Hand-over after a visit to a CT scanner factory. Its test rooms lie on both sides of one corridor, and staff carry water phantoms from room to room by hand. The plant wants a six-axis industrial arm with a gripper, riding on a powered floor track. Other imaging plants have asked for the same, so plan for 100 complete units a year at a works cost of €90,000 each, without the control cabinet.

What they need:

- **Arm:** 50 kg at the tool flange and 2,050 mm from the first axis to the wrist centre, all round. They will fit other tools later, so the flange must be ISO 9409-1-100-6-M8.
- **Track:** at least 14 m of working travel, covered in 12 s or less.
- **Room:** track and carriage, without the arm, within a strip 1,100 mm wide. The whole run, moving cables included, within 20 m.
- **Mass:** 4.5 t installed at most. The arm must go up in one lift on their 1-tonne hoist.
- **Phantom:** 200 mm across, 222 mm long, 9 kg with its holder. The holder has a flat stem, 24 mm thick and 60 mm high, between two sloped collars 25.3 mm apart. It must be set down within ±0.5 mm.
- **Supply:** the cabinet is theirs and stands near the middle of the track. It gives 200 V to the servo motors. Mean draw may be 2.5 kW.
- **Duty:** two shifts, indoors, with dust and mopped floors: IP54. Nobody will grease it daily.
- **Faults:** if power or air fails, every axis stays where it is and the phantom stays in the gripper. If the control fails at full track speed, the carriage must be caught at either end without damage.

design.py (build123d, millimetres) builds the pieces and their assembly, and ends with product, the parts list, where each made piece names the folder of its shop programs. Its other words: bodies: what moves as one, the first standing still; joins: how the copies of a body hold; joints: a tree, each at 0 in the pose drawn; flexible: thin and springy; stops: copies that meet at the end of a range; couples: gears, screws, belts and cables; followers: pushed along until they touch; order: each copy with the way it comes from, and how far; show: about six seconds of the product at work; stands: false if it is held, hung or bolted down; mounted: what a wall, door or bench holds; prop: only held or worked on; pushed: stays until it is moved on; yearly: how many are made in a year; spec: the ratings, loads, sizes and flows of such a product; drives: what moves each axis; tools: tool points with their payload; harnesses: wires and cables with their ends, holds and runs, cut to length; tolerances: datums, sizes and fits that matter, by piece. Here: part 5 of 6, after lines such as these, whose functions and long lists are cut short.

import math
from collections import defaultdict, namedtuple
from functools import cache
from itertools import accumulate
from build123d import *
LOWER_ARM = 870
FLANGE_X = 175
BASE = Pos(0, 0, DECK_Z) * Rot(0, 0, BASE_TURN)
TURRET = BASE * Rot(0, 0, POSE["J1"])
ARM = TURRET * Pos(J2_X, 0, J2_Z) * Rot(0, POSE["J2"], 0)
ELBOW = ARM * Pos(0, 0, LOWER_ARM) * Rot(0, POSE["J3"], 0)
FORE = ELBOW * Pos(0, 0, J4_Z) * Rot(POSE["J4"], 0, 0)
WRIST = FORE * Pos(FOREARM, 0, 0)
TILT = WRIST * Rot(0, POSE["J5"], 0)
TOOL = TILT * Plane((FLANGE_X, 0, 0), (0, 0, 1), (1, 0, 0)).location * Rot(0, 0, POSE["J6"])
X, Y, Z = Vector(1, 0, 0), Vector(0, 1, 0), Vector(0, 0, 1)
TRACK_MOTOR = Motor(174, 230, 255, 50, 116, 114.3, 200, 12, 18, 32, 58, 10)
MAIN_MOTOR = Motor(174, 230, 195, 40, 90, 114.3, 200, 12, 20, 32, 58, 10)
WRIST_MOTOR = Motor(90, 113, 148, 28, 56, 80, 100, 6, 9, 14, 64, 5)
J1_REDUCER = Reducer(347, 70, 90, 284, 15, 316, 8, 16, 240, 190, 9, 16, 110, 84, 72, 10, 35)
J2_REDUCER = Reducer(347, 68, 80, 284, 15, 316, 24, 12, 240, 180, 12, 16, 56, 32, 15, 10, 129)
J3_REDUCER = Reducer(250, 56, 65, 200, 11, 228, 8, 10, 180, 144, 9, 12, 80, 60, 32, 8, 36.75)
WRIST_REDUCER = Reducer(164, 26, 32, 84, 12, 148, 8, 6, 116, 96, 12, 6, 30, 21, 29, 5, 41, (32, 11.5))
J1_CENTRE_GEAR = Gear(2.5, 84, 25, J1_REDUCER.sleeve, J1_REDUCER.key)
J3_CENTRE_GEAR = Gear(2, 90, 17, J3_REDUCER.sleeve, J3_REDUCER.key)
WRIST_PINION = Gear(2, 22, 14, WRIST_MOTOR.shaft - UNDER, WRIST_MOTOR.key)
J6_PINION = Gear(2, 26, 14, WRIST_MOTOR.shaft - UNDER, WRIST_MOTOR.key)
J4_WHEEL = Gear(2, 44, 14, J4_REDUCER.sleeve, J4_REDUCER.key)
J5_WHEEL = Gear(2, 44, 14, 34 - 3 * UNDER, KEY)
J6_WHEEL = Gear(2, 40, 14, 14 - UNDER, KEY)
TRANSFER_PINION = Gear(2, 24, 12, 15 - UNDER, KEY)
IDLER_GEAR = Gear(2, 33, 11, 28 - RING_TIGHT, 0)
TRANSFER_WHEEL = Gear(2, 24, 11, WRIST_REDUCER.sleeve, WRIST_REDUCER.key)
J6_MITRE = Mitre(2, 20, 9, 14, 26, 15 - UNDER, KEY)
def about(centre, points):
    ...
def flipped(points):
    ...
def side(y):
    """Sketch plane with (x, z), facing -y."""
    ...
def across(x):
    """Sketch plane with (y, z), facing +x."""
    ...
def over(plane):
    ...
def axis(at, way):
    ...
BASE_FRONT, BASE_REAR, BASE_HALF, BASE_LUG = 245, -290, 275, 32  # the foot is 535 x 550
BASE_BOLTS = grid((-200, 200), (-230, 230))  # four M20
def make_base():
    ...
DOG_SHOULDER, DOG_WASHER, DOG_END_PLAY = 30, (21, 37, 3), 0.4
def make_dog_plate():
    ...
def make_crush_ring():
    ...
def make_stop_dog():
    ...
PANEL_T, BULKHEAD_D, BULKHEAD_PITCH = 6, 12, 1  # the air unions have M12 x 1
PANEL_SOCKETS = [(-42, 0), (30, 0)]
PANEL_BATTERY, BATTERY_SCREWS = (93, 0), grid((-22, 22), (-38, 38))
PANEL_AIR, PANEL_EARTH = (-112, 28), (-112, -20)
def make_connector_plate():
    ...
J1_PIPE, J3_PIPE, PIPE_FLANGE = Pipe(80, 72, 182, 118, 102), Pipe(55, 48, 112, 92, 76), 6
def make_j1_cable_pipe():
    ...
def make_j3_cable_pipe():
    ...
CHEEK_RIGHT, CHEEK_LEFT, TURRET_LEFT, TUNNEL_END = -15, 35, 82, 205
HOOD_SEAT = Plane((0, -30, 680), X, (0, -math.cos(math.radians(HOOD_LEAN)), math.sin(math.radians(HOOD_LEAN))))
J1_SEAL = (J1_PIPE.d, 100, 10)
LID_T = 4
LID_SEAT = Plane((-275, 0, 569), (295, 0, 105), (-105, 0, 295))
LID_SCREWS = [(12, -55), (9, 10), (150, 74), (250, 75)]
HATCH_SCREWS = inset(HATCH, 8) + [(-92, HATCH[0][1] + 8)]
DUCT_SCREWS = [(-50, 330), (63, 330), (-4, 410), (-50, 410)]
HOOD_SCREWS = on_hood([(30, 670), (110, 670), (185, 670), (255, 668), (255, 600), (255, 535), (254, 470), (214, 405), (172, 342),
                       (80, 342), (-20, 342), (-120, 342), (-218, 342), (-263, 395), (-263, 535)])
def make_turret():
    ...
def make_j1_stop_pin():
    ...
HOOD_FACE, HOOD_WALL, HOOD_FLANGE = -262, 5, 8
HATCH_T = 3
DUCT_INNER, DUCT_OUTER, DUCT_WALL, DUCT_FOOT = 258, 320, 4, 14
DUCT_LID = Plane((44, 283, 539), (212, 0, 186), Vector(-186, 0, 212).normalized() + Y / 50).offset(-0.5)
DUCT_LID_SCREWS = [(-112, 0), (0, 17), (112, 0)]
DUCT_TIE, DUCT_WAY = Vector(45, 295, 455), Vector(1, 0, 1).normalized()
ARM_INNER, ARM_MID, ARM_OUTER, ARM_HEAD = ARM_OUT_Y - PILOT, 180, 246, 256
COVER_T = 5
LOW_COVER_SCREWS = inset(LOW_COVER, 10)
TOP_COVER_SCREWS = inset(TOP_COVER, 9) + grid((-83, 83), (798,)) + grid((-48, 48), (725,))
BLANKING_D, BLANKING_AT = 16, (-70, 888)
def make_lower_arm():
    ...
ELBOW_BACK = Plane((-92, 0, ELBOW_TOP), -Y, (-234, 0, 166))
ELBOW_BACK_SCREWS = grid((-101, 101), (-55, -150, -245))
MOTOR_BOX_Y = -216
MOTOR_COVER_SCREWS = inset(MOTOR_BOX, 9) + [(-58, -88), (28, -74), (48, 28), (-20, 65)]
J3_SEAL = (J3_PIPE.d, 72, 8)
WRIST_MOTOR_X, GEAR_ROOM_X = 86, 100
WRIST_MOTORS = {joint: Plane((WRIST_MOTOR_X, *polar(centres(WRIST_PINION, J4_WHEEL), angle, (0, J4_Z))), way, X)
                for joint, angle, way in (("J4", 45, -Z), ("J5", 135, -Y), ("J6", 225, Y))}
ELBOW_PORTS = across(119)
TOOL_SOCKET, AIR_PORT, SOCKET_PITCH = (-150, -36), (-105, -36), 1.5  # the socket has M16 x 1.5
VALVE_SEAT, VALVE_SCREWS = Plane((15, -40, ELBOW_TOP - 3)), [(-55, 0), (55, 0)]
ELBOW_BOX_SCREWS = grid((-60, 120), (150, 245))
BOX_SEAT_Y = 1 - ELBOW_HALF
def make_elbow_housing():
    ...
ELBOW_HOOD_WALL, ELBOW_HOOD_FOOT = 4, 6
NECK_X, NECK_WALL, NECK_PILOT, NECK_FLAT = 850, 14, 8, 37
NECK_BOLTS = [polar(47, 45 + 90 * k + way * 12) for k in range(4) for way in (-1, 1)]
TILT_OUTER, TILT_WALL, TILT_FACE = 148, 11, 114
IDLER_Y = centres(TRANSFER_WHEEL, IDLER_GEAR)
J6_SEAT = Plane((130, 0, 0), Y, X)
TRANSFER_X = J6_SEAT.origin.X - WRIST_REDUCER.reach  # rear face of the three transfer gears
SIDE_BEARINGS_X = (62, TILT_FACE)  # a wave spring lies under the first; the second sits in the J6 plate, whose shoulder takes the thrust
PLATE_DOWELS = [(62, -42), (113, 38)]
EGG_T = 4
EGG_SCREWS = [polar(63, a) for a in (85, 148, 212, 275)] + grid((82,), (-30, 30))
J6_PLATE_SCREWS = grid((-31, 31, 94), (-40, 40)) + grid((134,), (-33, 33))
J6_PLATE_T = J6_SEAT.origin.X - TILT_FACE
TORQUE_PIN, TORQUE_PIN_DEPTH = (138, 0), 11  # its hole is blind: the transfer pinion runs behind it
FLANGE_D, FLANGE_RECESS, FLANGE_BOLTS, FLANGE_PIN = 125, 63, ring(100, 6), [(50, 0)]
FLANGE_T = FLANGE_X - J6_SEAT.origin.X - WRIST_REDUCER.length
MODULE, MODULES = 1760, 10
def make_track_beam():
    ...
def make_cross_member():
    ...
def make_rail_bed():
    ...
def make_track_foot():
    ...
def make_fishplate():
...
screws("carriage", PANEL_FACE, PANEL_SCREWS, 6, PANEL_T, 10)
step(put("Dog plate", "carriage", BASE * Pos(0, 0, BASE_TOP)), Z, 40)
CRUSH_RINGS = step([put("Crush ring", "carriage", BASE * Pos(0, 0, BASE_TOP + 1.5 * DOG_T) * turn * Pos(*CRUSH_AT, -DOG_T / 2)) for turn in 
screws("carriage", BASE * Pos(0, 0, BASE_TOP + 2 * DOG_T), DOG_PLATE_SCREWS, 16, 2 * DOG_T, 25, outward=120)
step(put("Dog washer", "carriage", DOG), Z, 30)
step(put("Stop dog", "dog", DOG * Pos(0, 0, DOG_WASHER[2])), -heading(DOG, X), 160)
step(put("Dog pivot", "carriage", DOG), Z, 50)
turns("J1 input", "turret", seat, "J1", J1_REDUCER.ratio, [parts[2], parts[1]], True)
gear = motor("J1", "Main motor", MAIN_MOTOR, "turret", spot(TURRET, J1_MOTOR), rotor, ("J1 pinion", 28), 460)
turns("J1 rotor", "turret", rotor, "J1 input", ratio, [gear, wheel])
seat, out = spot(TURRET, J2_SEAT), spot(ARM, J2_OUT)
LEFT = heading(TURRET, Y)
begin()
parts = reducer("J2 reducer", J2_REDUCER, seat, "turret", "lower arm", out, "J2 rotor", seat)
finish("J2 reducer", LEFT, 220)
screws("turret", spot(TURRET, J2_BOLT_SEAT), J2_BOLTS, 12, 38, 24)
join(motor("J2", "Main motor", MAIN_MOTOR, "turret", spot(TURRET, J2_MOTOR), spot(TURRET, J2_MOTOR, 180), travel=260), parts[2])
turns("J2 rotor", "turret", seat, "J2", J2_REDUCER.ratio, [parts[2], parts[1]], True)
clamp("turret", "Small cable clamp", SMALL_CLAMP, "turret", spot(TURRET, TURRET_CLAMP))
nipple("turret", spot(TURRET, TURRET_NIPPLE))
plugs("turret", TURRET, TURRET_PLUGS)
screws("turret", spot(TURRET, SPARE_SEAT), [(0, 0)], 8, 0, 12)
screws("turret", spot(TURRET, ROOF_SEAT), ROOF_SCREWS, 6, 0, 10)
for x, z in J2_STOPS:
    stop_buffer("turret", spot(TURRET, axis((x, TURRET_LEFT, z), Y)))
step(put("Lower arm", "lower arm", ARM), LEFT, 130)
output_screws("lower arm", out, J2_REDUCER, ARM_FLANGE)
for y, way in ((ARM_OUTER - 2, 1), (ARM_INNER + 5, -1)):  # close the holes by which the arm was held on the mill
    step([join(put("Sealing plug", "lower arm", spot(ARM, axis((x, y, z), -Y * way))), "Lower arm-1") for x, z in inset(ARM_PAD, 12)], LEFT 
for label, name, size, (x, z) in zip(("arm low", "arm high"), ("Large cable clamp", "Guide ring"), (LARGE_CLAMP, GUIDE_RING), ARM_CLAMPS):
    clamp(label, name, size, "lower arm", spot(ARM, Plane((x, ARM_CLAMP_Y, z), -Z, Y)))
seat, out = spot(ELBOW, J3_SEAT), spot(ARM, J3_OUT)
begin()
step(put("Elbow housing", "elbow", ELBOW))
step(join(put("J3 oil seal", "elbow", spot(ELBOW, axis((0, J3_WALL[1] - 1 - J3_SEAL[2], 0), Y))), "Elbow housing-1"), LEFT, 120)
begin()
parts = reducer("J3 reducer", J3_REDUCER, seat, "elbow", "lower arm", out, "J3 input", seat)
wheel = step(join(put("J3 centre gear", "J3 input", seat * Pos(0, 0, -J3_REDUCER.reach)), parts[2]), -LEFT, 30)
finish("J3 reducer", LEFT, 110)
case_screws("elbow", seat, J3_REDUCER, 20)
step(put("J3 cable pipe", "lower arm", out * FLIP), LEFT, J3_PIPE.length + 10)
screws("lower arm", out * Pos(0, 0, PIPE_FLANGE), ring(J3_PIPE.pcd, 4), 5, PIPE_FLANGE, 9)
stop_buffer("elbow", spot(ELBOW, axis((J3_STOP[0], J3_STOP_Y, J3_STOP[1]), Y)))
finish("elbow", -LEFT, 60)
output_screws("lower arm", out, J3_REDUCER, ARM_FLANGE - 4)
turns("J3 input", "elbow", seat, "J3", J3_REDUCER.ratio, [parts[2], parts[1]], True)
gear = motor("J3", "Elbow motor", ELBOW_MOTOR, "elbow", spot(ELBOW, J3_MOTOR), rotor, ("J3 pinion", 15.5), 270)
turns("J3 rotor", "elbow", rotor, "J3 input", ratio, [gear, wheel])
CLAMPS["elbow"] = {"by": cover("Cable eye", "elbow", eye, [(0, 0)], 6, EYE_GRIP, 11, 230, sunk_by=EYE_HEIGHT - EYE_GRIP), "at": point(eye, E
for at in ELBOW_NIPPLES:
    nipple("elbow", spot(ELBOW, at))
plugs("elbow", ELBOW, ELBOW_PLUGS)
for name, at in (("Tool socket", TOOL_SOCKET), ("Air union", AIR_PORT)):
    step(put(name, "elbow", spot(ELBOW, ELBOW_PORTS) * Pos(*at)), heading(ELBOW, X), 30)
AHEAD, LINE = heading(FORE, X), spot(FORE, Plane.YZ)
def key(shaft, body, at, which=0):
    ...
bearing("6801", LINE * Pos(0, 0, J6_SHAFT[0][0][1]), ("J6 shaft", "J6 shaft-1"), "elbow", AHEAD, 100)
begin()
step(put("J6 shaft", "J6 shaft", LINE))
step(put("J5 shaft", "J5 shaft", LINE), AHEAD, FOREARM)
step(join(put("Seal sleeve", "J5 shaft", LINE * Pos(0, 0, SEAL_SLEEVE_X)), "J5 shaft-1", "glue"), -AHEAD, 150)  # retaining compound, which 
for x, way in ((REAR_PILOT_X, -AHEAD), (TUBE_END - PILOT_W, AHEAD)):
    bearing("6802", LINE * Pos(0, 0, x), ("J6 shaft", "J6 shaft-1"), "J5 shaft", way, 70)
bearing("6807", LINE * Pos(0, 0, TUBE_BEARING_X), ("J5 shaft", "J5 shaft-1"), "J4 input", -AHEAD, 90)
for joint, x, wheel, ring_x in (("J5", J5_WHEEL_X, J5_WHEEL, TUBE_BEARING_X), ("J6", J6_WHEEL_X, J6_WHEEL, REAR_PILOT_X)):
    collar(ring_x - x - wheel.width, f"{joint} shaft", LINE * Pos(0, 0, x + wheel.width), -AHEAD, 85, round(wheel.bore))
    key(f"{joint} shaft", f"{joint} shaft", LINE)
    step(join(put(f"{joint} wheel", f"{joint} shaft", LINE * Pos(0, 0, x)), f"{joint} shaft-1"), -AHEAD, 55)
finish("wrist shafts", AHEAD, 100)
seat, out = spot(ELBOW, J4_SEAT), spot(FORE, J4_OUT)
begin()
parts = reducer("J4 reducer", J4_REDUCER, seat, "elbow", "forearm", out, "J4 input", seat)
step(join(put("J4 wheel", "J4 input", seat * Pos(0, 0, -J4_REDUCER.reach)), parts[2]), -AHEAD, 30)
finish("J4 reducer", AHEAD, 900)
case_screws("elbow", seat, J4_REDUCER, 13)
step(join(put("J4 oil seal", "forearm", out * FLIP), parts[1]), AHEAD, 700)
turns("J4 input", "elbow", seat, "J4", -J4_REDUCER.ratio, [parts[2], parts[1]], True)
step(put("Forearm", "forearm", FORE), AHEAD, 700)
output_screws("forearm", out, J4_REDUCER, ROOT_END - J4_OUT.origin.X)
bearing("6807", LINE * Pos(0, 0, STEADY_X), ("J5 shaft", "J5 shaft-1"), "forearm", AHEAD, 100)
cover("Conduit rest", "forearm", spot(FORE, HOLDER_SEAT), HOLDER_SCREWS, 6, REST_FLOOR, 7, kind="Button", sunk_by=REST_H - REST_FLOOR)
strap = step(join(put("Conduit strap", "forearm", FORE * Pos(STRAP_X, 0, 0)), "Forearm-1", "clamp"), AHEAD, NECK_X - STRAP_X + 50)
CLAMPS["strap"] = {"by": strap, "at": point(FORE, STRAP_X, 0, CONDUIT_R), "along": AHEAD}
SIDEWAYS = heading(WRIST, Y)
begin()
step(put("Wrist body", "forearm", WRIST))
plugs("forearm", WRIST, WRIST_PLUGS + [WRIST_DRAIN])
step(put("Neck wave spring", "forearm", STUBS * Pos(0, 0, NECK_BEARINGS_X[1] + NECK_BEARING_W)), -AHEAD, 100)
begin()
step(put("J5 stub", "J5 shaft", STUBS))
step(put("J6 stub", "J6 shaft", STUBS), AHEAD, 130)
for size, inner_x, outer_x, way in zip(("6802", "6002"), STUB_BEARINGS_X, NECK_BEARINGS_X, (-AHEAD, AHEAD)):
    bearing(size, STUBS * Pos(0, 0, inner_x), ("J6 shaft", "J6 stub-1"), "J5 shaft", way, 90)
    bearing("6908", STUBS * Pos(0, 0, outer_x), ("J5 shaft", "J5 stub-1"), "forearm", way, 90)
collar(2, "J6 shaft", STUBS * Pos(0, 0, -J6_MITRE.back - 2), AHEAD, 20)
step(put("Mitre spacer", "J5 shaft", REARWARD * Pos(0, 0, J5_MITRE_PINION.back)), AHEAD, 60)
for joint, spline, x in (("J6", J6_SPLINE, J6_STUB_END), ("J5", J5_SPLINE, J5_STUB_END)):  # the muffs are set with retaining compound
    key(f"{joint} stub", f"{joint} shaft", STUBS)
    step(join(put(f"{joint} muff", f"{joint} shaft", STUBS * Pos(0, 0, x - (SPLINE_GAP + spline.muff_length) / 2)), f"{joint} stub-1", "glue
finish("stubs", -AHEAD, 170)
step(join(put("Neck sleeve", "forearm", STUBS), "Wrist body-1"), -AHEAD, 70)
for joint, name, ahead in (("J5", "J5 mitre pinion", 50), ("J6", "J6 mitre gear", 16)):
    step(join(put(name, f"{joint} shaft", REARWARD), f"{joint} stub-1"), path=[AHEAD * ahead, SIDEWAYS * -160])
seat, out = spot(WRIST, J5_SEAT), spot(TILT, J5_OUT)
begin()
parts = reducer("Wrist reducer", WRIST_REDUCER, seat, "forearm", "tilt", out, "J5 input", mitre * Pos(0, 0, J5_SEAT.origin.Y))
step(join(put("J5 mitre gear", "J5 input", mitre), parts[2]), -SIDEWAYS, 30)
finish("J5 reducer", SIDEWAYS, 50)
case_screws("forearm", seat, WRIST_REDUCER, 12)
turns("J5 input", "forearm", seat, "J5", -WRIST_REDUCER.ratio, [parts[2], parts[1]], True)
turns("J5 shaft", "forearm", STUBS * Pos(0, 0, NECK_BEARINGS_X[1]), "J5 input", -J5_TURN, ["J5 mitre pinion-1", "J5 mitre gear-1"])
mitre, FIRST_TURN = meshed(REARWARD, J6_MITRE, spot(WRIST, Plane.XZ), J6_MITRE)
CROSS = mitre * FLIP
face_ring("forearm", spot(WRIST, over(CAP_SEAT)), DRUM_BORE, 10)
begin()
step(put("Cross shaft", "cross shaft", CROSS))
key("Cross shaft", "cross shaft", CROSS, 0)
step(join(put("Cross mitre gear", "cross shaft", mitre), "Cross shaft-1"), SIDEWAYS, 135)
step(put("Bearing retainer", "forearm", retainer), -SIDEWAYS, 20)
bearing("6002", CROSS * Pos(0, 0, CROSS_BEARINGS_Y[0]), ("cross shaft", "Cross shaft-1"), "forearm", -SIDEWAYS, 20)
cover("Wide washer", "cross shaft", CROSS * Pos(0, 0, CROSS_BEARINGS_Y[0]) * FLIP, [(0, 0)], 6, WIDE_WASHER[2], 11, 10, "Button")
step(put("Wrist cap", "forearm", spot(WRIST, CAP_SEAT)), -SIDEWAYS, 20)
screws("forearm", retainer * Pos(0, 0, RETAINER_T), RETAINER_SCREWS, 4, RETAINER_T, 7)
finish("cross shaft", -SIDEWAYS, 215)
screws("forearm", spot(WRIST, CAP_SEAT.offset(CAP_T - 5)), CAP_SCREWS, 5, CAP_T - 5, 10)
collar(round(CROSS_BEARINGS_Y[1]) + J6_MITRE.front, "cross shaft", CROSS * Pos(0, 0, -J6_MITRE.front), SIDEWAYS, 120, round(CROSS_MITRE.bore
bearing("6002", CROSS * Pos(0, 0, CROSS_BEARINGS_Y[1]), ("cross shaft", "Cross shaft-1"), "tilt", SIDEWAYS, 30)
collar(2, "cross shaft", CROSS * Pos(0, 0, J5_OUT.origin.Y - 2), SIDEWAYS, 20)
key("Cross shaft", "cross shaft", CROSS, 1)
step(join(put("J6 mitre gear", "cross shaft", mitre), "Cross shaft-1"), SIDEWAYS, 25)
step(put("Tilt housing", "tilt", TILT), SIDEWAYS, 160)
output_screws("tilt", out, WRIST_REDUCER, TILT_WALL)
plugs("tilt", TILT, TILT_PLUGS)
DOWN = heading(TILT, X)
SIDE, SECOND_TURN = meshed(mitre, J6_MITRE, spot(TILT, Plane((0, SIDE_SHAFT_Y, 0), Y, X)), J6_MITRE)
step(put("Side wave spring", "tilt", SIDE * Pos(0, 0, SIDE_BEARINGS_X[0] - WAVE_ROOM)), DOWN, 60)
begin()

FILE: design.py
step(put("Side shaft", "side shaft", SIDE))
bearing("6002", SIDE * Pos(0, 0, SIDE_BEARINGS_X[0]), ("side shaft", "Side shaft-1"), "tilt", -DOWN, 65)
collar(SIDE_BEARINGS_X[0] - J6_MITRE.back, "side shaft", SIDE * Pos(0, 0, J6_MITRE.back), -DOWN, 55)
key("Side shaft", "side shaft", SIDE, 0)
key("Side shaft", "side shaft", SIDE, 1)
step(join(put("Transfer pinion", "side shaft", SIDE * Pos(0, 0, TRANSFER_PINION_X)), "Side shaft-1"), DOWN, 30)
collar(2, "side shaft", SIDE * Pos(0, 0, TRANSFER_PINION_X + TRANSFER_PINION.width), DOWN, 15)
bearing("6002", SIDE * Pos(0, 0, SIDE_BEARINGS_X[1]), ("side shaft", "Side shaft-1"), "tilt", DOWN, 15)
shaft_steps = STEPS.pop()
step(join(put("J6 mitre gear", "side shaft", SIDE), "Side shaft-1"), path=[(DOWN + SIDEWAYS) * 4, SIDEWAYS * 70])
STEPS.append(shaft_steps)
finish("side shaft", DOWN, 115)
step([join(put("Plate dowel", "tilt", spot(TILT, across(TILT_FACE - 10)) * Pos(*at)), "Tilt housing-1") for at in PLATE_DOWELS], DOWN, 15)
idler, IDLER_TURN = meshed(SIDE, TRANSFER_PINION, spot(TILT, Plane((TRANSFER_X, IDLER_Y, 0), Y, X)), IDLER_GEAR)
seat, out = spot(TILT, J6_SEAT), TOOL * Pos(0, 0, -FLANGE_T)
sleeve, WHEEL_TURN = meshed(idler, IDLER_GEAR, seat, TRANSFER_WHEEL)
begin()
step(put("J6 plate", "tilt", seat * Pos(0, 0, -J6_PLATE_T)))
step(join(put("Idler pin", "tilt", seat * Pos(IDLER_Y, 0, -28.5)), "J6 plate-1"), -DOWN, 25)
step(join(put("Torque pin", "tilt", seat * Pos(*TORQUE_PIN, -TORQUE_PIN_DEPTH)), "J6 plate-1"), DOWN, 25)
rings = bearing("6001", idler * Pos(0, 0, 1.5), ("tilt", "Idler pin-1"), "idler", -DOWN, 20)
step(join(put("Idler gear", "idler", idler), rings[1]), -DOWN, 20)
finish("J6 plate", DOWN, 30)
screws("tilt", seat * Pos(0, 0, -6.5), J6_PLATE_SCREWS, 6, J6_PLATE_T - 6.5, 10.5)
begin()
parts = reducer("Wrist reducer", WRIST_REDUCER, seat, "tilt", "flange", out, "J6 input", sleeve)
step(join(put("Transfer wheel", "J6 input", sleeve * Pos(0, 0, -WRIST_REDUCER.reach)), parts[2]), -DOWN, 20)
step(join(put("End cap", "flange", out * FLIP), parts[1]), DOWN, 15)
finish("J6 reducer", DOWN, 45)
case_screws("tilt", seat, WRIST_REDUCER, 11)
step(put("Tool flange", "flange", TOOL), DOWN, 20)
output_screws("flange", out, WRIST_REDUCER, FLANGE_T - 7)
left_cover("Tilt cover", "tilt", TILT, TILT_OUTER, EGG_SCREWS, 5, EGG_T, 9)
finish("wrist", AHEAD, 80)
screws("forearm", spot(FORE, over(across(NECK_X - NECK_WALL))), NECK_BOLTS, 8, NECK_WALL, 16, outward=80)
turns("J6 input", "tilt", seat, "J6", -WRIST_REDUCER.ratio, [parts[2], parts[1]], True)
turns("idler", "tilt", idler, "J6 input", 1 / WHEEL_TURN, ["Idler gear-1", "Transfer wheel-1"])
turns("side shaft", "tilt", SIDE * Pos(0, 0, SIDE_BEARINGS_X[1]), "idler", 1 / IDLER_TURN, ["Transfer pinion-1", "Idler gear-1"])
turns("cross shaft", "forearm", CROSS, "side shaft", -SECOND_TURN, ["J6 mitre gear-2", "J6 mitre gear-3"])
turns("J6 shaft", "forearm", LINE * Pos(0, 0, TUBE_END), "cross shaft", FIRST_TURN, ["J6 mitre gear-1", "Cross mitre gear-1"])
for joint, wheel, name, size, x, shaft in (("J6", J6_WHEEL, "J6 pinion", J6_PINION, J6_WHEEL_X, "J6 shaft"), ("J5", J5_WHEEL, "Wrist pinion", WRIST_PINION, J5_WHEEL_X, "J5 shaft"),
                                           ("J4", J4_WHEEL, "Wrist pinion", WRIST_PINION, J4_WHEEL_X, "J4 input")):
    seat = spot(ELBOW, WRIST_MOTORS[joint])
    rotor, ratio = meshed(LINE, wheel, seat, size)
    gear = motor(joint, "Wrist motor", WRIST_MOTOR, "elbow", seat, rotor, (name, x - WRIST_MOTOR_X), 420)
    turns(f"{joint} rotor", "elbow", rotor, shaft, ratio, [gear, f"{joint} wheel-1"])

# ---------------------------------------------------------------- valve box, duct and gripper
BOX_AT = spot(ELBOW, side(BOX_SEAT_Y))
BOARD = BOX_AT * Pos(*BOARD_AT, STANDOFF)
GLANDS = {"conduit": spot(BOX_AT, axis((CONDUIT_PORT[0], BOX[3], CONDUIT_PORT[1]), Y)), "valve": spot(BOX_AT, axis((VALVE_PORT[0], BOX[3], VALVE_PORT[1]), Y)),
          "feed": spot(BOX_AT, axis((FEED_PORT[0], BOX[2], FEED_PORT[1]), -Y))}
begin()
step(put("Valve box", "elbow", BOX_AT))
step([join(put("Standoff", "elbow", BOX_AT * Pos(*at)), "Valve box-1") for at in about(BOARD_AT, BOARD_HOLES)], LEFT, 15)
for wall in (across(BOX[0] + BOX_T), over(across(BOX[1] - BOX_T))):
    nuts = [spot(BOX_AT, axis((wall.origin.X, *at), wall.z_dir)) for at in BOX_LID_SCREWS]
    step([join(put("Clinch nut", "elbow", at), "Valve box-1") for at in nuts], heading(nuts[0]), 10)
cover("Tool board", "elbow", BOARD, BOARD_HOLES, 3, BOARD_T, 5, 120)
for label, at in GLANDS.items():
    CLAMPS[label] = {"by": bulkhead("Conduit gland" if label == "conduit" else "Cable gland", "Gland nut", "elbow", at, BOX_T, heading(BOX_AT) * BOX_DEPTH),
                     "at": point(at, 0, 0, 18), "along": heading(at)}
finish("valve box", -LEFT, 130)
screws("elbow", BOX_AT * Pos(0, 0, BOX_T), ELBOW_BOX_SCREWS, 6, BOX_T, 9)
VALVE = spot(ELBOW, VALVE_SEAT)
cover("Valve", "elbow", VALVE, VALVE_SCREWS, 5, 8, 9)
step(put("Cable duct", "turret", TURRET), LEFT, 60)
screws("turret", spot(TURRET, over(side(TUNNEL_END + DUCT_FOOT))), flipped(DUCT_SCREWS), 6, DUCT_FOOT, 12)

UNION = spot(TILT, Plane((FLANGE_X, 0, 0), Y, X))
step([put("Union rotor", "flange", TOOL), join(put("Union stator", "tilt", UNION), "Torque pin-1")], DOWN, 60)  # its arm only slips over the pin
begin()
step(put("Gripper adapter", "flange", TOOL * Pos(0, 0, UNION_H)))
cover("Code reader", "flange", TOOL * Pos(0, 0, UNION_H + ADAPTER_T), READER_SCREWS, 6, 5, 11)
cover("Reader lamp", "flange", TOOL * Pos(0, 0, UNION_H) * FLIP, LAMP_SCREWS, 6, 5, 11)
finish("adapter", DOWN, 80)
screws("flange", TOOL * Pos(0, 0, UNION_H + ADAPTER_T), FLANGE_BOLTS, 8, UNION_H + ADAPTER_T, 11)
JAWS = {"left jaw": TOOL * Pos(GRIPPER_X, 0, 0), "right jaw": TOOL * Pos(GRIPPER_X, 0, 0) * Rot(0, 0, 180)}
step([put("Gripper body", "flange", TOOL), put("Gripper sensor head", "flange", TOOL), put("Gripper pinion", "jaw pinion", JAWS["left jaw"]),
      *(put("Gripper jaw", body, at) for body, at in JAWS.items())], heading(TOOL, X), 40)
JAW_RATE = math.degrees(2 / JAW_PINION_D)
turns("jaw pinion", "flange", TOOL * Pos(GRIPPER_X, 0, GRIPPER_Z - 9), "left jaw", JAW_RATE, ["Gripper pinion-1", "Gripper jaw-1"], True)
COUPLES.append({"follows": "right jaw", "drive": "jaw pinion", "ratio": 1 / JAW_RATE, "between": ["Gripper jaw-2", "Gripper pinion-1"], "unit": True})
screws("flange", spot(TOOL, across(ADAPTER_END + 39)), about((0, UNION_H), GRIPPER_SCREWS), 8, 39, 17)
for body, at in JAWS.items():
    step(put("Finger", body, spot(at, across(-FINGER_W / 2))), DOWN, 50)
    LAST_FITTED = screws(body, spot(at, over(side(38))), flipped(FINGER_SCREWS), 6, 14, 11)[-1]

# ---------------------------------------------------------------- covers, once the harnesses are laid
lid = cover("Turret lid", "turret", spot(TURRET, LID_SEAT), LID_SCREWS, 5, LID_T, 8, kind="Button")
step(join(put("Lid seal", "turret", spot(TURRET, LID_SEAT)), lid, "glue"), Z, 20)
cover("Turret hood", "turret", spot(TURRET, HOOD_SEAT), HOOD_SCREWS, 6, HOOD_FLANGE, 9)
STEPS[-1][-2].update({"from": -LEFT, "travel": 260})
left_cover("Turret hatch", "turret", TURRET, TURRET_LEFT, HATCH_SCREWS, 5, HATCH_T, 9)
cover("Duct lid", "turret", spot(TURRET, DUCT_LID), DUCT_LID_SCREWS, 4, HATCH_T, 9)
left_cover("Lower arm cover", "lower arm", ARM, ARM_OUTER, LOW_COVER_SCREWS, 6, COVER_T, 11, 40)
left_cover("Upper arm cover", "lower arm", ARM, ARM_HEAD, TOP_COVER_SCREWS, 6, COVER_T, 11)
step(join(put("Blanking plug", "lower arm", spot(ARM, axis((BLANKING_AT[0], ARM_HEAD + COVER_T, BLANKING_AT[1]), Y))), "Upper arm cover-1"), LEFT, 15)
cover("Elbow cover", "elbow", spot(ELBOW, side(MOTOR_BOX_Y)), MOTOR_COVER_SCREWS, 6, COVER_T, 11)
cover("Elbow hood", "elbow", spot(ELBOW, ELBOW_BACK), ELBOW_BACK_SCREWS, 5, ELBOW_HOOD_FOOT, 10, 80)
step(put("Valve box lid", "elbow", BOX_AT * Pos(0, BOX[2] + BOX[3], BOX_DEPTH + BOX_T) * FLIP), -LEFT, 40)
screws("elbow", spot(BOX_AT, across(BOX_LID[1])), BOX_LID_SCREWS, 3, BOX_T, 5)
screws("elbow", spot(BOX_AT, over(across(BOX_LID[0]))), flipped(BOX_LID_SCREWS), 3, BOX_T, 5)
finish("arm", Z, 320)
screws("carriage", BASE * Pos(0, 0, BASE_LUG), BASE_BOLTS, 20, BASE_LUG, 34, outward=110)
BASE_PLUGS = step([put("Base plug", "carriage", PANEL_FACE * Pos(*at, SOCKET_H)) for at in PANEL_SOCKETS], heading(panel), 40)
opened = {copy: heading(at, Y) * JAW_STROKE for body, at in JAWS.items() for copy in BODIES[body]}
step([put(name, "flange", TOOL) for name in ("Phantom holder", "Phantom")], heading(TOOL, X), 130, aside=opened)


# ================================================================ harnesses
# The controller's cabinet is left out; its cables begin at the fixed end of the energy chain.
#   200 V servo amplifiers: track 18 A, J1 and J2 21 A (6 mm2), J3 13 A (4 mm2), J4 to J6 4.6 A (0.75 mm2), each with its earth core;
#     these are the most that flows for long, and about three times as much flows for the half second of speeding up
#   90 V brake outputs, 0.4 A each, in each motor's power cable and plug; the cabinet's stop circuit cuts the amplifiers and drops the brakes
#   5 V 0.3 A and a screened, twisted serial pair from the axis card to each pulse coder; 15 m of 1.5 mm2 and 3 m of 0.75 mm2 lose 0.18 V when warm;
#     6 V from the battery box keeps the arm's counts, each coder with its own return, and 6 V from the cabinet's battery the track's
#   24 V 0.1 A to the track's limit switch, whose two outputs go into the stop circuit and also give the track's reference; 24 V 0.1 A from a timed output to the oil pump's valve
#   24 V 0.5 A with outputs RO1 and RO2, inputs RI1 and RI2 and a twisted RS-485 pair, through the tool board: valve coils, jaw sensors, code reader
#   earth, 6 mm2, to a screw of its own on the track and on the base; breakers and fuses of the mains are in the cabinet
# Base socket 1 serves J1 and J2: two 3-pole 40 A modules, and a 12-pole one each for the brakes and the coders, with the earths on the frame.
# Base socket 2 serves J3 to J6 and the tool: a 40 A module, a 12-pole 250 V one for the wrist's motors, and a 42-pole double one for brakes, coders and tool.
# The inner harnesses are clamped with J1 and J3 in the middle of their ranges. Their screened pairs bear 500 degrees a metre, and the single wires more:
#   J1's 180 degrees fall on 445 mm (shoulder) and 365 mm (arm) along its axis, and J3's 140 degrees on 300 mm.
POWER = {"track": (6, 18), "J1": (6, 21), "J2": (6, 21), "J3": (4, 13), "J4": (0.75, 4.6), "J5": (0.75, 4.6), "J6": (0.75, 4.6)}
CODER_SUPPLY, CHAIN_CODER_SUPPLY, TWISTED_PAIR = 0.75, 1.5, 0.14
SERVED = {"socket 1": ["J1", "J2"], "socket 2": ["J3", "J4", "J5", "J6"]}
ENTRIES = {"socket 1": ["J1 power", None, "J1 coder", None, "J2 power", None, "J2 coder", None],
           "socket 2": ["J3 power", "J4 coder", "J3 coder", "reader data", "wrist power", "J5 coder", "J6 coder", "tool"]}  # by grommet
ANGLED = {"J1": heading(TURRET, X), "J2": heading(TURRET, Y), "J3": heading(ELBOW, -Z)}  # the way the wires leave a power plug
POWER_CORES = {"U": "red", "V": "white", "W": "black", "PE": "green-yellow", "BK+": "brown", "BK-": "blue"}
CODER_CORES = {"+5V": "red", "0V": "black", "RD+": "green", "RD-": "yellow"}
M23_PINS = (1, 2, 6, 3, 4, 5)  # of the power cores: a 6-pole M23 has its leading earth contact in the third place
COLOURS = ["brown", "blue", "white", "green", "yellow", "grey", "pink", "red"]


def end(copy, by, frame, **more):
    return {"on": copy, "by": by, "at": frame.position, "out": heading(frame), "row": heading(frame, X), **more}


def way(frame, *points):
    return [point(frame, *p) for p in points]


def holds(*labels, **breakouts):
    return {**{label: CLAMPS[label] for label in labels}, **{label: {"at": at.position, "along": heading(at)} for label, at in breakouts.items()}}


def covered(cover, *via):
    return {"via": list(via), "cover": cover}


def hose(a, b):
    return {"kind": "blue PU hose 6x4", "d": 6, "from": a, "to": b}


def cable(a, b, cores, size=0.25, thin=(), thin_size=0.25):
    """With thin, a hybrid cable with cores of a second size. Signal cores are twisted in pairs."""
    kind = f"{len(cores)}x{size}" + f" + {len(thin)}x{thin_size}" * bool(thin)
    cores = [*cores, *((net, u, v, f"{colour} {thin_size} mm2", amps) for net, u, v, colour, amps in thin)]
    return {"kind": f"{kind} screened robot cable", "from": a, "to": b, "cores": [[net, str(u), str(v), colour, amps] for net, u, v, colour, amps in cores]}


def pin_to_pin(nets, first=1):
    return [(net, first + k, k + 1, COLOURS[k], 0.03 if net in DATA_PAIR else 0.3) for k, net in enumerate(nets)]


def to_valve(nets):
    """An M8 valve plug to ISO 20401: a coil on pin 4, 0 V on 3, the second coil on 2; pin 1 is not used inside."""
    return [(net, u, 5 - v, colour, amps) for net, u, v, colour, amps in pin_to_pin(nets)]

def motor_cores(joint, first):
    """Power and pulse coder cores as (net, the socket's pin, the motor's pin, colour, amps)."""
    pins = M23_PINS if power_socket(MOTORS[joint][2]) == 23 else range(1, 7)
    power = [(f"{joint} {net}", first + k, pins[k], colour, POWER[joint][1] if k < 3 else 0.4 * (k > 3)) for k, (net, colour) in enumerate(POWER_CORES.items())]
    coder = [(net if net == "0V" else f"{joint} {net}", first + len(power) + k, k + 1, colour, 0.3 * (k < 2)) for k, (net, colour) in enumerate(CODER_CORES.items())]
    return power, coder + [("track +6V", first + 10, 5, "orange", 0.01)] * (joint == "track")


def motor_ends(*joints):
    ends = {}
    for joint in joints:
        parts, seat, size = MOTORS[joint]
        power, coder = (spot(seat, at) for at in motor_sockets(size))
        ends[f"{joint} power"] = end(parts[0], f"M{power_socket(size)} 6", power, keyed=f"coded insert, marked {joint}")
        if joint in ANGLED:
            ends[f"{joint} power"] |= {"exit": ANGLED[joint], "row": heading(power).cross(ANGLED[joint])}
        ends[f"{joint} coder"] = end(parts[5], "M12 5", coder, keyed=f"marked {joint}")
    return ends


def inner_harness(name, socket, ends, wires=(), cables=(), **more):
    """Fine-stranded single wires in a sleeve, with a thin screened pair for each pulse coder's data; the battery goes from coder to coder."""
    joints, wires, cables = SERVED[socket], list(wires), list(cables)
    k = list(SERVED).index(socket)
    for n, joint in enumerate(joints):
        power, coder = motor_cores(joint, 10 * n + 1)
        wires += [[net, f"{socket}.{u}", f"{joint} power.{v}", f"{0.5 if 'BK' in net else POWER[joint][0]} mm2 flex {colour}", amps] for net, u, v, colour, amps in power]
        wires += [[net, f"{socket}.{u}", f"{joint} coder.{v}", f"{CODER_SUPPLY} mm2 flex {colour}", amps] for net, u, v, colour, amps in coder[:2]]
        cables.append(cable(socket, f"{joint} coder", coder[2:], TWISTED_PAIR))
    chain = ["battery.1"] + [f"{joint} coder.5" for joint in joints]
    wires += [["+6V", a, b, "0.25 mm2 flex orange", 0.01] for a, b in zip(chain, chain[1:])]
    wires += [["0V", "battery.2", f"{socket}.{10 * n + 8}", "0.25 mm2 flex black", 0.01] for n in range(len(joints))]
    ends = {socket: end("Connector plate-1", "heavy-duty", PANEL_FACE * Pos(*PANEL_SOCKETS[k], -18) * FLIP, drawn=f"Base socket-{k + 1}", amps=40),
            "battery": end("Battery box-1", "lead", PANEL_FACE * Pos(*PANEL_BATTERY, -50) * Pos(0, 15 - 30 * k, 0) * FLIP), **motor_ends(*joints), **ends}
    return {"name": name, "after": LAST_FITTED, "ends": ends, "wires": wires, "cables": cables, **more}


def pipe(name, kind, d, a, b, *via, **more):
    return {"name": name, **more, "ends": {"a": a, "b": b}, "runs": [["a", *via, "b"]], "cables": [{"kind": kind, "d": d, "from": "a", "to": "b"}]}


def oil_lines(name, first, ports, labels, runs):
    """Hoses from the manifold's outlets, from the first on, to fittings in the deck."""
    ends = {f"outlet {k + 1}": end("Oil manifold-1", "fitting", MANIFOLD * Pos(*OIL_OUTLETS[first + k], 44)) for k in range(len(ports))}
    ends |= {f"port {k + 1}": end("Felt axle-1" if at == FELT_AT else "Carriage-1", "fitting", DECK_AT * Pos(*at)) for k, at in enumerate(ports)}
    return {"name": name, "after": "Oil manifold-1", "ends": ends, "holds": holds(*labels), "runs": runs,
            "cables": [{"kind": "yellow PA hose 4x2.5", "d": 4, "from": f"outlet {k + 1}", "to": f"port {k + 1}"} for k in range(len(ports))]}


def chain_cable(name, cores, size=0.25, thin=(), thin_size=0.25):
    """At a base plug its cores have the socket's pin numbers."""
    if any(name in names for names in ENTRIES.values()):
        cores, thin = ([(net, u, u, colour, amps) for net, u, _, colour, amps in group] for group in (cores, thin))
    return {**cable(f"{name} in", name, cores, size, thin, thin_size), "d": CHAIN_LINES[name]}


def motor_cables():
    cables, wrist = [], []
    for joints in (["track"], *SERVED.values()):
        for n, joint in enumerate(joints):
            power, coder = motor_cores(joint, 10 * n + 1)
            cables.append(chain_cable(f"{joint} coder", coder[:2], CODER_SUPPLY if joint == "track" else CHAIN_CODER_SUPPLY, coder[2:]))
            if MOTORS[joint][2] is WRIST_MOTOR:
                wrist += power
            else:
                cables.append(chain_cable(f"{joint} power", power[:4], POWER[joint][0], power[4:], 0.5))
    return cables + [chain_cable("wrist power", wrist, POWER["J4"][0])]


def chain_runs(name):
    a, b = (CLAMPS[f"{name} {label}"]["at"] for label in ("fixed", "moving"))
    length = round(2 * CHAIN_BEND - a.Y - b.Y + math.pi * (b.Z - a.Z) / 2)
    return [[f"{name} in", 151, f"{name} fixed"], {"via": [f"{name} fixed", length, f"{name} moving"], "chain": True}]


TOOL_CORES, DATA_CORES = ([core for core in pin_to_pin(BOARD_NETS["J1"], 41) if (core[0] in DATA_PAIR) == data] for data in (False, True))
PORTS = spot(ELBOW, ELBOW_PORTS)
ROTOR_FACE = TOOL * Pos(0, 0, UNION_H + 5)
# Free lengths from the moving comb to the base, and to the first clamp on the deck.
TO_BASE = {"reader data": 365, "J3 coder": 320, "J4 coder": 310, "J3 power": 305, "wrist power": 305, "J5 coder": 310, "J6 coder": 320, "tool": 340,
           "J1 coder": 320, "J1 power": 305, "J2 power": 305, "J2 coder": 320, "air": 425}
TO_DECK = {"track power": 530, "track coder": 540, "limit": 550, "pump": 555, "regulator": 565}
HARNESSES = [
    {"name": "Track", "after": CLAMPS["clip 2"]["by"],
     "ends": {**{f"{name} in": {"by": "open", "at": CLAMPS[f"{name} fixed"]["at"] - Y * 150, "out": Y} for name in LANES}, **motor_ends("track"),
              **{name: end(f"Base socket-{k + 1}", "heavy-duty", PANEL_FACE * Pos(*PANEL_SOCKETS[k], SOCKET_H + PLUG_H) * Pos(*at), drawn=BASE_PLUGS[k], after=BASE_PLUGS[k], amps=40, keyed="coding pins")
                 for k, names in enumerate(ENTRIES.values()) for name, at in zip(names, GROMMETS) if name},
              "limit": end("Limit switch-1", "M8 4", spot(DECK_AT, axis((-DECK_HALF - 7, SWITCH_Y + 20, -DECK_T / 2), Y))), "pump": end("Pump valve-1", "M8 4", spot(PUMP, PUMP_VALVE_SOCKET)),
              "air": end("Air union-1", "fitting", PANEL_FACE * Pos(*PANEL_AIR, AIR_UNION[3])),
              "earth": end(EARTH_SCREW, "ring M6", spot(PANEL_FACE, Plane((*PANEL_EARTH, 0), Z, -X))),
              "regulator": end("Air regulator-1", "fitting", spot(REGULATOR, axis((-62, 0, 30), -X)))},
     "holds": holds(*(f"{name} {label}" for name in LANES for label in ("fixed", "moving")), "deck 1", "deck 2", "clip 1", "clip 2"),
     "runs": [*(run for name in LANES for run in chain_runs(name)), *([f"{name} moving", length, name] for name, length in TO_BASE.items()),
              ["earth moving", 455, [95, 560, 410], [155, 380, 450], "earth"],
              *([f"{name} moving", length, [LANES[name] + 12, 570, 412], [-190, 470, 440], "deck 1"] for name, length in TO_DECK.items()), covered("sleeve", "deck 1", 378, "deck 2"),
              ["deck 2", 325, "track power"], ["deck 2", 375, "track coder"], ["deck 2", 490, [-305, -270, 415], "clip 1", 258, "clip 2", 285, "regulator"],
              ["deck 1", 295, *way(DECK_AT, (-330, 340, 15), (-370, 300, -5)), "limit"], ["clip 2", 410, point(DECK_AT, 280, -690, 105), "pump"]],
     "wires": [["PE", "earth in.1", "earth.1", "6 mm2 flex green-yellow"]],
     "cables": [*motor_cables(), chain_cable("tool", TOOL_CORES), chain_cable("reader data", DATA_CORES), hose("air in", "air"), hose("regulator in", "regulator"),
                chain_cable("limit", pin_to_pin(["limit +24V", "OT1", "limit 0V", "OT2"])), chain_cable("pump", to_valve(["oil shot", "oil 0V"]))]},
    {"name": "Track earth", "ends": {"cabinet": {"by": "open", "at": point(TRACK_EARTH, -450, 190, -80), "out": X}, "frame": end(TRACK_EARTH_SCREW, "ring M6", spot(TRACK_EARTH, Plane((0, 0, 0), Z, Y)))},
     "runs": [["cabinet", 560, point(TRACK_EARTH, -120, 185, -70), "frame"]], "wires": [["PE", "cabinet.1", "frame.1", "6 mm2 flex green-yellow"]]},
    inner_harness(
        "Shoulder", "socket 1", {}, holds=holds("base A", "turret"),
        runs=[["socket 1", 160, "base A"], ["battery", 225, "base A"],
              covered("sleeve", "base A", 558, *way(BASE, (-40, 20, 45)), *way(TURRET, (0, -16, 150), (0, -16, 320), (5, -38, 400)), "turret"),
              covered("sleeve", "turret", 290, *way(TURRET, (10, -75, 530), (0, -150, 510)), "J1 power"), covered("sleeve", "turret", 360, *way(TURRET, (-20, -80, 570), (-60, -190, 585), (-110, -200, 570)), "J1 coder"),
              covered("sleeve", "turret", 185, point(TURRET, 14, -65, 545), "J2 power"), covered("sleeve", "turret", 350, *way(TURRET, (-5, -90, 585), (-15, -180, 600), (10, -228, 570)), "J2 coder")]),
    inner_harness(
        "Arm", "socket 2",
        {"tool": end("Elbow housing-1", "M12 8", PORTS * Pos(*TOOL_SOCKET, -PANEL_SOCKET[-1]) * FLIP, drawn="Tool socket-1"),
         "air in": end("Air union-1", "fitting", PANEL_FACE * Pos(*PANEL_AIR, -AIR_UNION[-1]) * FLIP, after="Union nut-1"),
         "air out": end("Air union-2", "fitting", PORTS * Pos(*AIR_PORT, -AIR_UNION[-1]) * FLIP)},
        [[net, f"socket 2.{u}", f"tool.{v}", f"0.25 mm2 flex {colour}", amps] for net, u, v, colour, amps in TOOL_CORES], [hose("air in", "air out"), cable("socket 2", "tool", DATA_CORES, TWISTED_PAIR)],
        holds={**holds("base B", "arm low", "elbow", wrist=spot(ELBOW, axis((-150, -82, 84), (-1, 0.2, 0.3)))),
               "duct": {"tie": "Cable duct-1", "at": point(TURRET, DUCT_TIE), "along": heading(TURRET, DUCT_WAY)}},
        runs=[["socket 2", 155, "base B"], ["battery", 165, "base B"], ["air in", 230, *way(BASE, (-215, 70, 70)), "base B"],
              covered("sleeve", "base B", 785, *way(BASE, (-40, -22, 45)), *way(TURRET, (0, 16, 150), (0, 16, 330), (0, 90, 390), (0, 205, 376), (18, 272, 388)), "duct",
                      440, *way(TURRET, (115, 270, 525)), *way(ARM, (0, 215, 60)), "arm low", 1014, *(CLAMPS["arm high"]["at"] + heading(ARM) * v for v in (-25, 25)), *way(ARM, (0, 181, 845), (0, 100, LOWER_ARM)), "elbow"),
              covered("sleeve", "elbow", 270, *way(ELBOW, (0, -165, 20), (-45, -165, 54), (-85, -120, 82)), "wrist"),
              covered("sleeve", "elbow", 185, *way(ELBOW, (20, -165, -30), (0, -155, -72)), "J3 power"), covered("sleeve", "elbow", 105, point(ELBOW, 12, -170, -2), "J3 coder"),
              ["elbow", 140, point(ELBOW, 25, -160, -25), "tool"], ["elbow", 255, *way(ELBOW, (45, -180, 5), (75, -130, 0), (50, -100, -15)), "air out"],
              covered("sleeve", "wrist", 260, *way(ELBOW, (-200, -20, 140), (-175, 40, 190)), "J4 power"), covered("sleeve", "wrist", 275, *way(ELBOW, (-215, -20, 125), (-195, 40, 195)), "J4 coder"),
              covered("sleeve", "wrist", 170, *way(ELBOW, (-190, -74, 140)), "J5 power"), covered("sleeve", "wrist", 205, *way(ELBOW, (-205, -60, 160)), "J5 coder"),
              covered("sleeve", "wrist", 150, *way(ELBOW, (-185, -45, 130)), "J6 power"), covered("sleeve", "wrist", 265, *way(ELBOW, (-225, -60, 90), (-215, -25, 125)), "J6 coder")]),
    {"name": "Dress pack", "after": LAST_FITTED,
     "ends": {"robot": end("Tool socket-1", "M12 8", PORTS * Pos(*TOOL_SOCKET, PANEL_SOCKET[3])), "air": end("Air union-2", "fitting", PORTS * Pos(*AIR_PORT, AIR_UNION[3])),
              **{ref: {"board": "Tool board-1", "ref": ref, "fitted_in_place": True} for ref in BOARD_NETS},
              **{port: end("Valve-1", "M8 4" if port == "coils" else "fitting", VALVE * Pos(*at, VALVE_H), fitted_in_place=True) for port, at in VALVE_PORTS.items()},
              "union": end("Union stator-1", "screw", UNION * Pos(UNION_PORT) * FLIP, fitted_in_place=True)},
     "holds": holds("feed", "valve", "conduit", "strap"),
     "runs": [["robot", 370, *way(ELBOW, (228, -155, -18), (205, -160, 36)), "feed"], covered("sleeve", "air", 285, *way(ELBOW, (200, -115, -45), (215, -135, 5), (160, -155, 50)), "feed"),
              ["feed", 245, *way(BOX_AT, (90, 195, 80), (30, 170, 70)), "J1"], ["feed", 235, "valve"], ["valve", 225, *way(BOX_AT, (100, 235, 70), (55, 210, 65)), "J2"],
              ["valve", 285, *way(BOX_AT, (45, 250, 40)), "conduit"], ["conduit", 205, *way(BOX_AT, (-35, 240, 85), (5, 210, 70)), "J3"],
              *(["valve", length, point(VALVE, (x + 125) / 2, -58, VALVE_H + rise), port] for (port, (x, _)), length, rise in zip(VALVE_PORTS.items(), (215, 255, 295, 320), (55, 70, 85, 105))),
              covered("conduit 20", "conduit", 1380, *way(ELBOW, (-35, -160, 555), (63, -90, 596), (184, 0, 435), (275, 0, 315), (480, 0, 265)), "strap"),
              covered("sleeve", "strap", 555, *way(WRIST, (-190, 45, 100), (-70, 145, 65), (20, 165, -8)), "union")],
     "cables": [cable("robot", "J1", pin_to_pin(BOARD_NETS["J1"])), cable("J2", "coils", to_valve(BOARD_NETS["J2"])), cable("J3", "union", pin_to_pin(BOARD_NETS["J3"])),
                hose("air", "P"), hose("A", "union"), hose("B", "union")]},
    *(pipe(f"Gripper hose {k + 1}", "PU hose 6x4", 6, end("Union rotor-1", "fitting", ROTOR_FACE * Pos(8, 18 * v, 0)), end("Gripper body-1", "fitting", spot(TOOL, axis((GRIPPER_X, 56 * v, 30), Y * v))),
           220, *way(TOOL, (50, 50 * v, 88), (105, 92 * v, 60))) for k, v in enumerate((-1, 1))),
    {"name": "Jaw sensors", "ends": {"union": end("Union rotor-1", "lead", ROTOR_FACE * Pos(20, 0, 0)), "sensors": end("Gripper sensor head-1", "lead", spot(TOOL, axis((GRIPPER_X + 4, 40, -8), Y)))},
     "runs": [["union", 345, *way(TOOL, (55, 45, 105), (105, 115, 70), (128, 100, 0)), "sensors"]], "cables": [cable("union", "sensors", pin_to_pin(BOARD_NETS["J3"][:4]))]},
    {"name": "Reader", "ends": {"union": end("Union rotor-1", "lead", ROTOR_FACE * Pos(-10, 0, 0)), "reader": end("Code reader-1", "lead", spot(TOOL, axis((-66, 0, 88), X)))},
     "runs": [["union", 83, "reader"]], "cables": [cable("union", "reader", pin_to_pin(BOARD_NETS["J3"][:2] + BOARD_NETS["J3"][4:]))]},
    {"name": "Lamp", "ends": {"reader": end("Code reader-1", "lead", spot(TOOL, axis((-146, 0, 76), -X))), "lamp": end("Reader lamp-1", "lead", spot(TOOL, axis((-152, 0, 16), -X)))},
     "runs": [covered("sleeve", "reader", 100, point(TOOL, -180, 0, 46), "lamp")], "wires": [["+24VT", "reader.1", "lamp.1", "0.25 mm2 brown", 0.1], ["GND", "reader.2", "lamp.2", "0.25 mm2 blue", 0.1]]},
    pipe("Pump air", "blue PU hose 6x4", 6, end("Air regulator-1", "fitting", spot(REGULATOR, axis((30, 0, 30), X))), end("Oil pump-1", "fitting", spot(PUMP, axis((-64, *PUMP_PORTS[0]), -X))), 73),
    pipe("Oil feed", "yellow PA hose 4x2.5", 4, end("Oil pump-1", "fitting", spot(PUMP, axis((-64, *PUMP_PORTS[1]), -X))), end("Oil manifold-1", "fitting", MANIFOLD * Pos(*OIL_OUTLETS[-1], 44)), 150, after="Oil manifold-1"),
    oil_lines("Left blocks' oil", 0, OIL_WAYS[:2], ("oil front", "oil 1", "oil 2"), [
        ["outlet 1", 440, *way(DECK_AT, (130, -692, 72), (-60, -690, 55)), "oil front"], ["outlet 2", 460, *way(DECK_AT, (140, -680, 84), (-60, -682, 60)), "oil front"],
        ["oil front", 285, *way(DECK_AT, (-225, -520, 30), (-225, -435, 42)), "port 1"], ["oil front", 395, point(DECK_AT, -255, -500, 25), "oil 1", 365, "oil 2", 270, point(DECK_AT, -255, 230, 66), "port 2"]]),
    oil_lines("Near right block's oil", 2, OIL_WAYS[2:3], (), [["outlet 1", 335, *way(DECK_AT, (225, -650, 75), (222, -450, 50)), "port 1"]]),
    oil_lines("Far right block's oil", 3, OIL_WAYS[3:], ("oil 3", "oil 4"), [["outlet 1", 440, point(DECK_AT, 242, -650, 75), "oil 3", 365, "oil 4", 270, point(DECK_AT, 255, 230, 66), "port 1"]]),
    oil_lines("Rack's oil", 4, [FELT_AT], (), [["outlet 1", 360, *way(DECK_AT, (258, -650, 75), (270, -500, 55), (305, -420, 45)), "port 1"]])]

def copies(name, piece):
    return [at * piece for at in AT[name]]


if __name__ == "__main__":
    assembly = Compound(children=[
        *copies("Cross member", make_cross_member()),  # Cross member
        *copies("Track beam", make_track_beam()),  # Track beam
        *copies("Rail bed", make_rail_bed()),  # Rail bed
        *copies("Nut strip", make_nut_strip()),  # Nut strip
        *copies("Track foot", make_track_foot()),  # Track foot
        *copies("Lock nut M20", make_nut(20, 30, 18)),  # Lock nut M20
        *copies("Levelling foot", make_levelling_foot()),  # Levelling foot
        *copies("Rail", make_rail(MODULE)),  # Rail
        *copies("Rail end", make_rail(MODULE // 2)),  # Rail end
        *copies("Rack", make_rack(MODULE)),  # Rack
        *copies("Rack end", make_rack(MODULE // 2)),  # Rack end
        *copies("Track cover", make_track_cover()),  # Track cover
        *copies("Fishplate", make_fishplate()),  # Fishplate
        *copies("Earth lock washer", make_earth_lock_washer()),  # Earth lock washer
        *copies("Chain trough", make_chain_trough()),  # Chain trough
        *copies("Clinch nut M5", make_clinch_nut(5, GLIDE_HOLE, 8.7, 2)),  # Clinch nut M5
        *copies("Nut M6", make_nut(6, 10, 5.2)),  # Nut M6
        *copies("Wide washer", make_washer(*WIDE_WASHER)),  # Wide washer
        *copies("Glide bar", make_glide_bar()),  # Glide bar
        *copies("Chain ramp", make_chain_ramp()),  # Chain ramp
        *copies("Chain anchor", make_chain_anchor()),  # Chain anchor
        *copies("Limit flag", make_limit_flag()),  # Limit flag
        *copies("Chain comb", make_chain_comb()),  # Chain comb
        *copies("Rail block", make_rail_block()),  # Rail block
        *copies("Carriage", make_carriage()),  # Carriage
        *copies("Apron", make_apron()),  # Apron
        *copies("Track buffer", make_buffer(BUFFER_D, BUFFER_LENGTH, 10)),  # Track buffer
        *copies("End stop", make_end_stop()),  # End stop
        *copies("Shock absorber", make_shock_absorber()),  # Shock absorber
        *copies("Lock ring", make_lock_ring()),  # Lock ring
        *copies("Limit switch", make_limit_switch()),  # Limit switch
        *copies("Felt pinion", make_felt_pinion()),  # Felt pinion
        *copies("Felt axle", make_felt_axle()),  # Felt axle
        *copies("Mesh setter", make_mesh_setter()),  # Mesh setter
        *copies("Nut M8", make_nut(8, 13, 6.8)),  # Nut M8
        *copies("Datum pin", make_dowel(8, 24)),  # Datum pin
        *copies("Locating pin", make_locating_pin()),  # Locating pin
        *copies("Diamond pin", make_locating_pin(True)),  # Diamond pin
        *copies("Oil manifold", make_oil_manifold()),  # Oil manifold
        *copies("Gearbox housing", make_gearbox_housing()),  # Gearbox housing
        *copies("Gearbox output", make_gearbox_output()),  # Gearbox output
        *copies("Gearbox input", make_gearbox_input()),  # Gearbox input
        *copies("Track pinion", make_track_pinion()),  # Track pinion
        *copies("Shaft end washer", make_shaft_end_washer()),  # Shaft end washer
        *copies("Track motor stator", make_motor_stator(TRACK_MOTOR)),  # Track motor stator
        *copies("Track motor rotor", make_motor_rotor(TRACK_MOTOR)),  # Track motor rotor
        *copies("Track motor winding", make_motor_ring(TRACK_MOTOR, "winding")),  # Track motor winding
        *copies("Track motor brake", make_motor_ring(TRACK_MOTOR, "brake")),  # Track motor brake
        *copies("Track motor bearing", make_motor_ring(TRACK_MOTOR, "front bearing")),  # Track motor bearing
        *copies("Track motor pulse coder", make_pulse_coder(TRACK_MOTOR)),  # Track motor pulse coder
        *copies("Pinion guard", make_pinion_guard()),  # Pinion guard
        *copies("Service plate", make_service_plate()),  # Service plate
        *copies("Air regulator", make_air_regulator()),  # Air regulator
        *copies("Pressure gauge", make_pressure_gauge()),  # Pressure gauge
        *copies("Oil pump", make_oil_pump()),  # Oil pump
        *copies("Oil tank", make_oil_tank()),  # Oil tank
        *copies("Pump valve", make_pump_valve()),  # Pump valve
        *copies("Energy chain", make_energy_chain()),  # Energy chain
        *copies("Tow plate", make_tow_plate()),  # Tow plate
        *copies("Deck clamp", make_cable_clamp(DECK_CLAMP)),  # Deck clamp
        *copies("Hose clip", make_cable_clamp(HOSE_CLIP)),  # Hose clip
        *copies("Oil clip", make_cable_clamp(OIL_CLIP)),  # Oil clip
        *copies("Twin oil clip", make_cable_clamp(TWIN_OIL_CLIP)),  # Twin oil clip
        *copies("Guide ring", make_cable_clamp(GUIDE_RING)),  # Guide ring
        *copies("Turret", make_turret()),  # Turret
        *copies("J1 oil seal", make_oil_seal(J1_SEAL)),  # J1 oil seal
        *copies("J1 reducer case", make_reducer_case(J1_REDUCER)),  # J1 reducer case
        *copies("J1 reducer output", make_reducer_output(J1_REDUCER, J1_PIPE)),  # J1 reducer output
        *copies("J1 reducer input", make_reducer_input(J1_REDUCER, J1_CENTRE_GEAR.width)),  # J1 reducer input
        *copies("J1 reducer main bearing", make_main_bearing(J1_REDUCER)),  # J1 reducer main bearing
        *copies("O-ring 279", make_o_ring(J2_REDUCER)),  # O-ring 279
        *copies("J1 centre gear", make_j1_centre_gear()),  # J1 centre gear
        *copies("J1 cable pipe", make_j1_cable_pipe()),  # J1 cable pipe
        *copies("Base", make_base()),  # Base
        *copies("Small cable clamp", make_cable_clamp(SMALL_CLAMP)),  # Small cable clamp
        *copies("Large cable clamp", make_cable_clamp(LARGE_CLAMP)),  # Large cable clamp
        *copies("Small base clamp", make_cable_clamp(SMALL_BASE_CLAMP)),  # Small base clamp
        *copies("Large base clamp", make_cable_clamp(LARGE_BASE_CLAMP)),  # Large base clamp
        *copies("Connector plate", make_connector_plate()),  # Connector plate
        *copies("Base socket", make_base_socket()),  # Base socket
        *copies("Base plug", make_base_plug()),  # Base plug
        *copies("Dog plate", make_dog_plate()),  # Dog plate
        *copies("Crush ring", make_crush_ring()),  # Crush ring
        *copies("Stop dog", make_stop_dog()),  # Stop dog
        *copies("Dog washer", make_washer(*DOG_WASHER)),  # Dog washer
        *copies("Dog pivot", make_dog_pivot()),  # Dog pivot
        *copies("J1 stop pin", make_j1_stop_pin()),  # J1 stop pin
        *copies("Battery box", make_battery_box()),  # Battery box
        *copies("Air union", make_bulkhead(*AIR_UNION)),  # Air union
        *copies("Union nut", make_nut(BULKHEAD_D, 18, 6)),  # Union nut
        *copies("Flange O-ring 114", make_face_ring(FACE_RINGS["Flange O-ring 114"])),  # Flange O-ring 114
        *copies("Main motor stator", make_motor_stator(MAIN_MOTOR)),  # Main motor stator
        *copies("Main motor rotor", make_motor_rotor(MAIN_MOTOR)),  # Main motor rotor
        *copies("Main motor winding", make_motor_ring(MAIN_MOTOR, "winding")),  # Main motor winding
        *copies("Main motor brake", make_motor_ring(MAIN_MOTOR, "brake")),  # Main motor brake
        *copies("Main motor bearing", make_motor_ring(MAIN_MOTOR, "front bearing")),  # Main motor bearing
        *copies("Main motor pulse coder", make_pulse_coder(MAIN_MOTOR)),  # Main motor pulse coder
        *copies("J1 pinion", make_j1_pinion()),  # J1 pinion
        *copies("J2 reducer case", make_reducer_case(J2_REDUCER)),  # J2 reducer case
        *copies("J2 reducer output", make_reducer_output(J2_REDUCER)),  # J2 reducer output
        *copies("J2 reducer input", make_reducer_input(J2_REDUCER)),  # J2 reducer input
        *copies("J2 reducer main bearing", make_main_bearing(J2_REDUCER)),  # J2 reducer main bearing
        *copies("Grease nipple", make_grease_nipple()),  # Grease nipple
        *copies("Grease plug", make_grease_plug()),  # Grease plug
        *copies("Stop buffer", make_stop_buffer()),  # Stop buffer
        *copies("Lower arm", make_lower_arm()),  # Lower arm
        *copies("Sealing plug", make_sealing_plug()),  # Sealing plug
        *copies("Elbow housing", make_elbow_housing()),  # Elbow housing
        *copies("J3 oil seal", make_oil_seal(J3_SEAL)),  # J3 oil seal
        *copies("J3 reducer case", make_reducer_case(J3_REDUCER)),  # J3 reducer case
        *copies("J3 reducer output", make_reducer_output(J3_REDUCER, J3_PIPE)),  # J3 reducer output
        *copies("J3 reducer input", make_reducer_input(J3_REDUCER, J3_CENTRE_GEAR.width)),  # J3 reducer input
        *copies("J3 reducer main bearing", make_main_bearing(J3_REDUCER)),  # J3 reducer main bearing
        *copies("O-ring 195", make_o_ring(J3_REDUCER)),  # O-ring 195
        *copies("J3 centre gear", make_j3_centre_gear()),  # J3 centre gear
        *copies("J3 cable pipe", make_j3_cable_pipe()),  # J3 cable pipe
        *copies("Flange O-ring 110", make_face_ring(FACE_RINGS["Flange O-ring 110"])),  # Flange O-ring 110
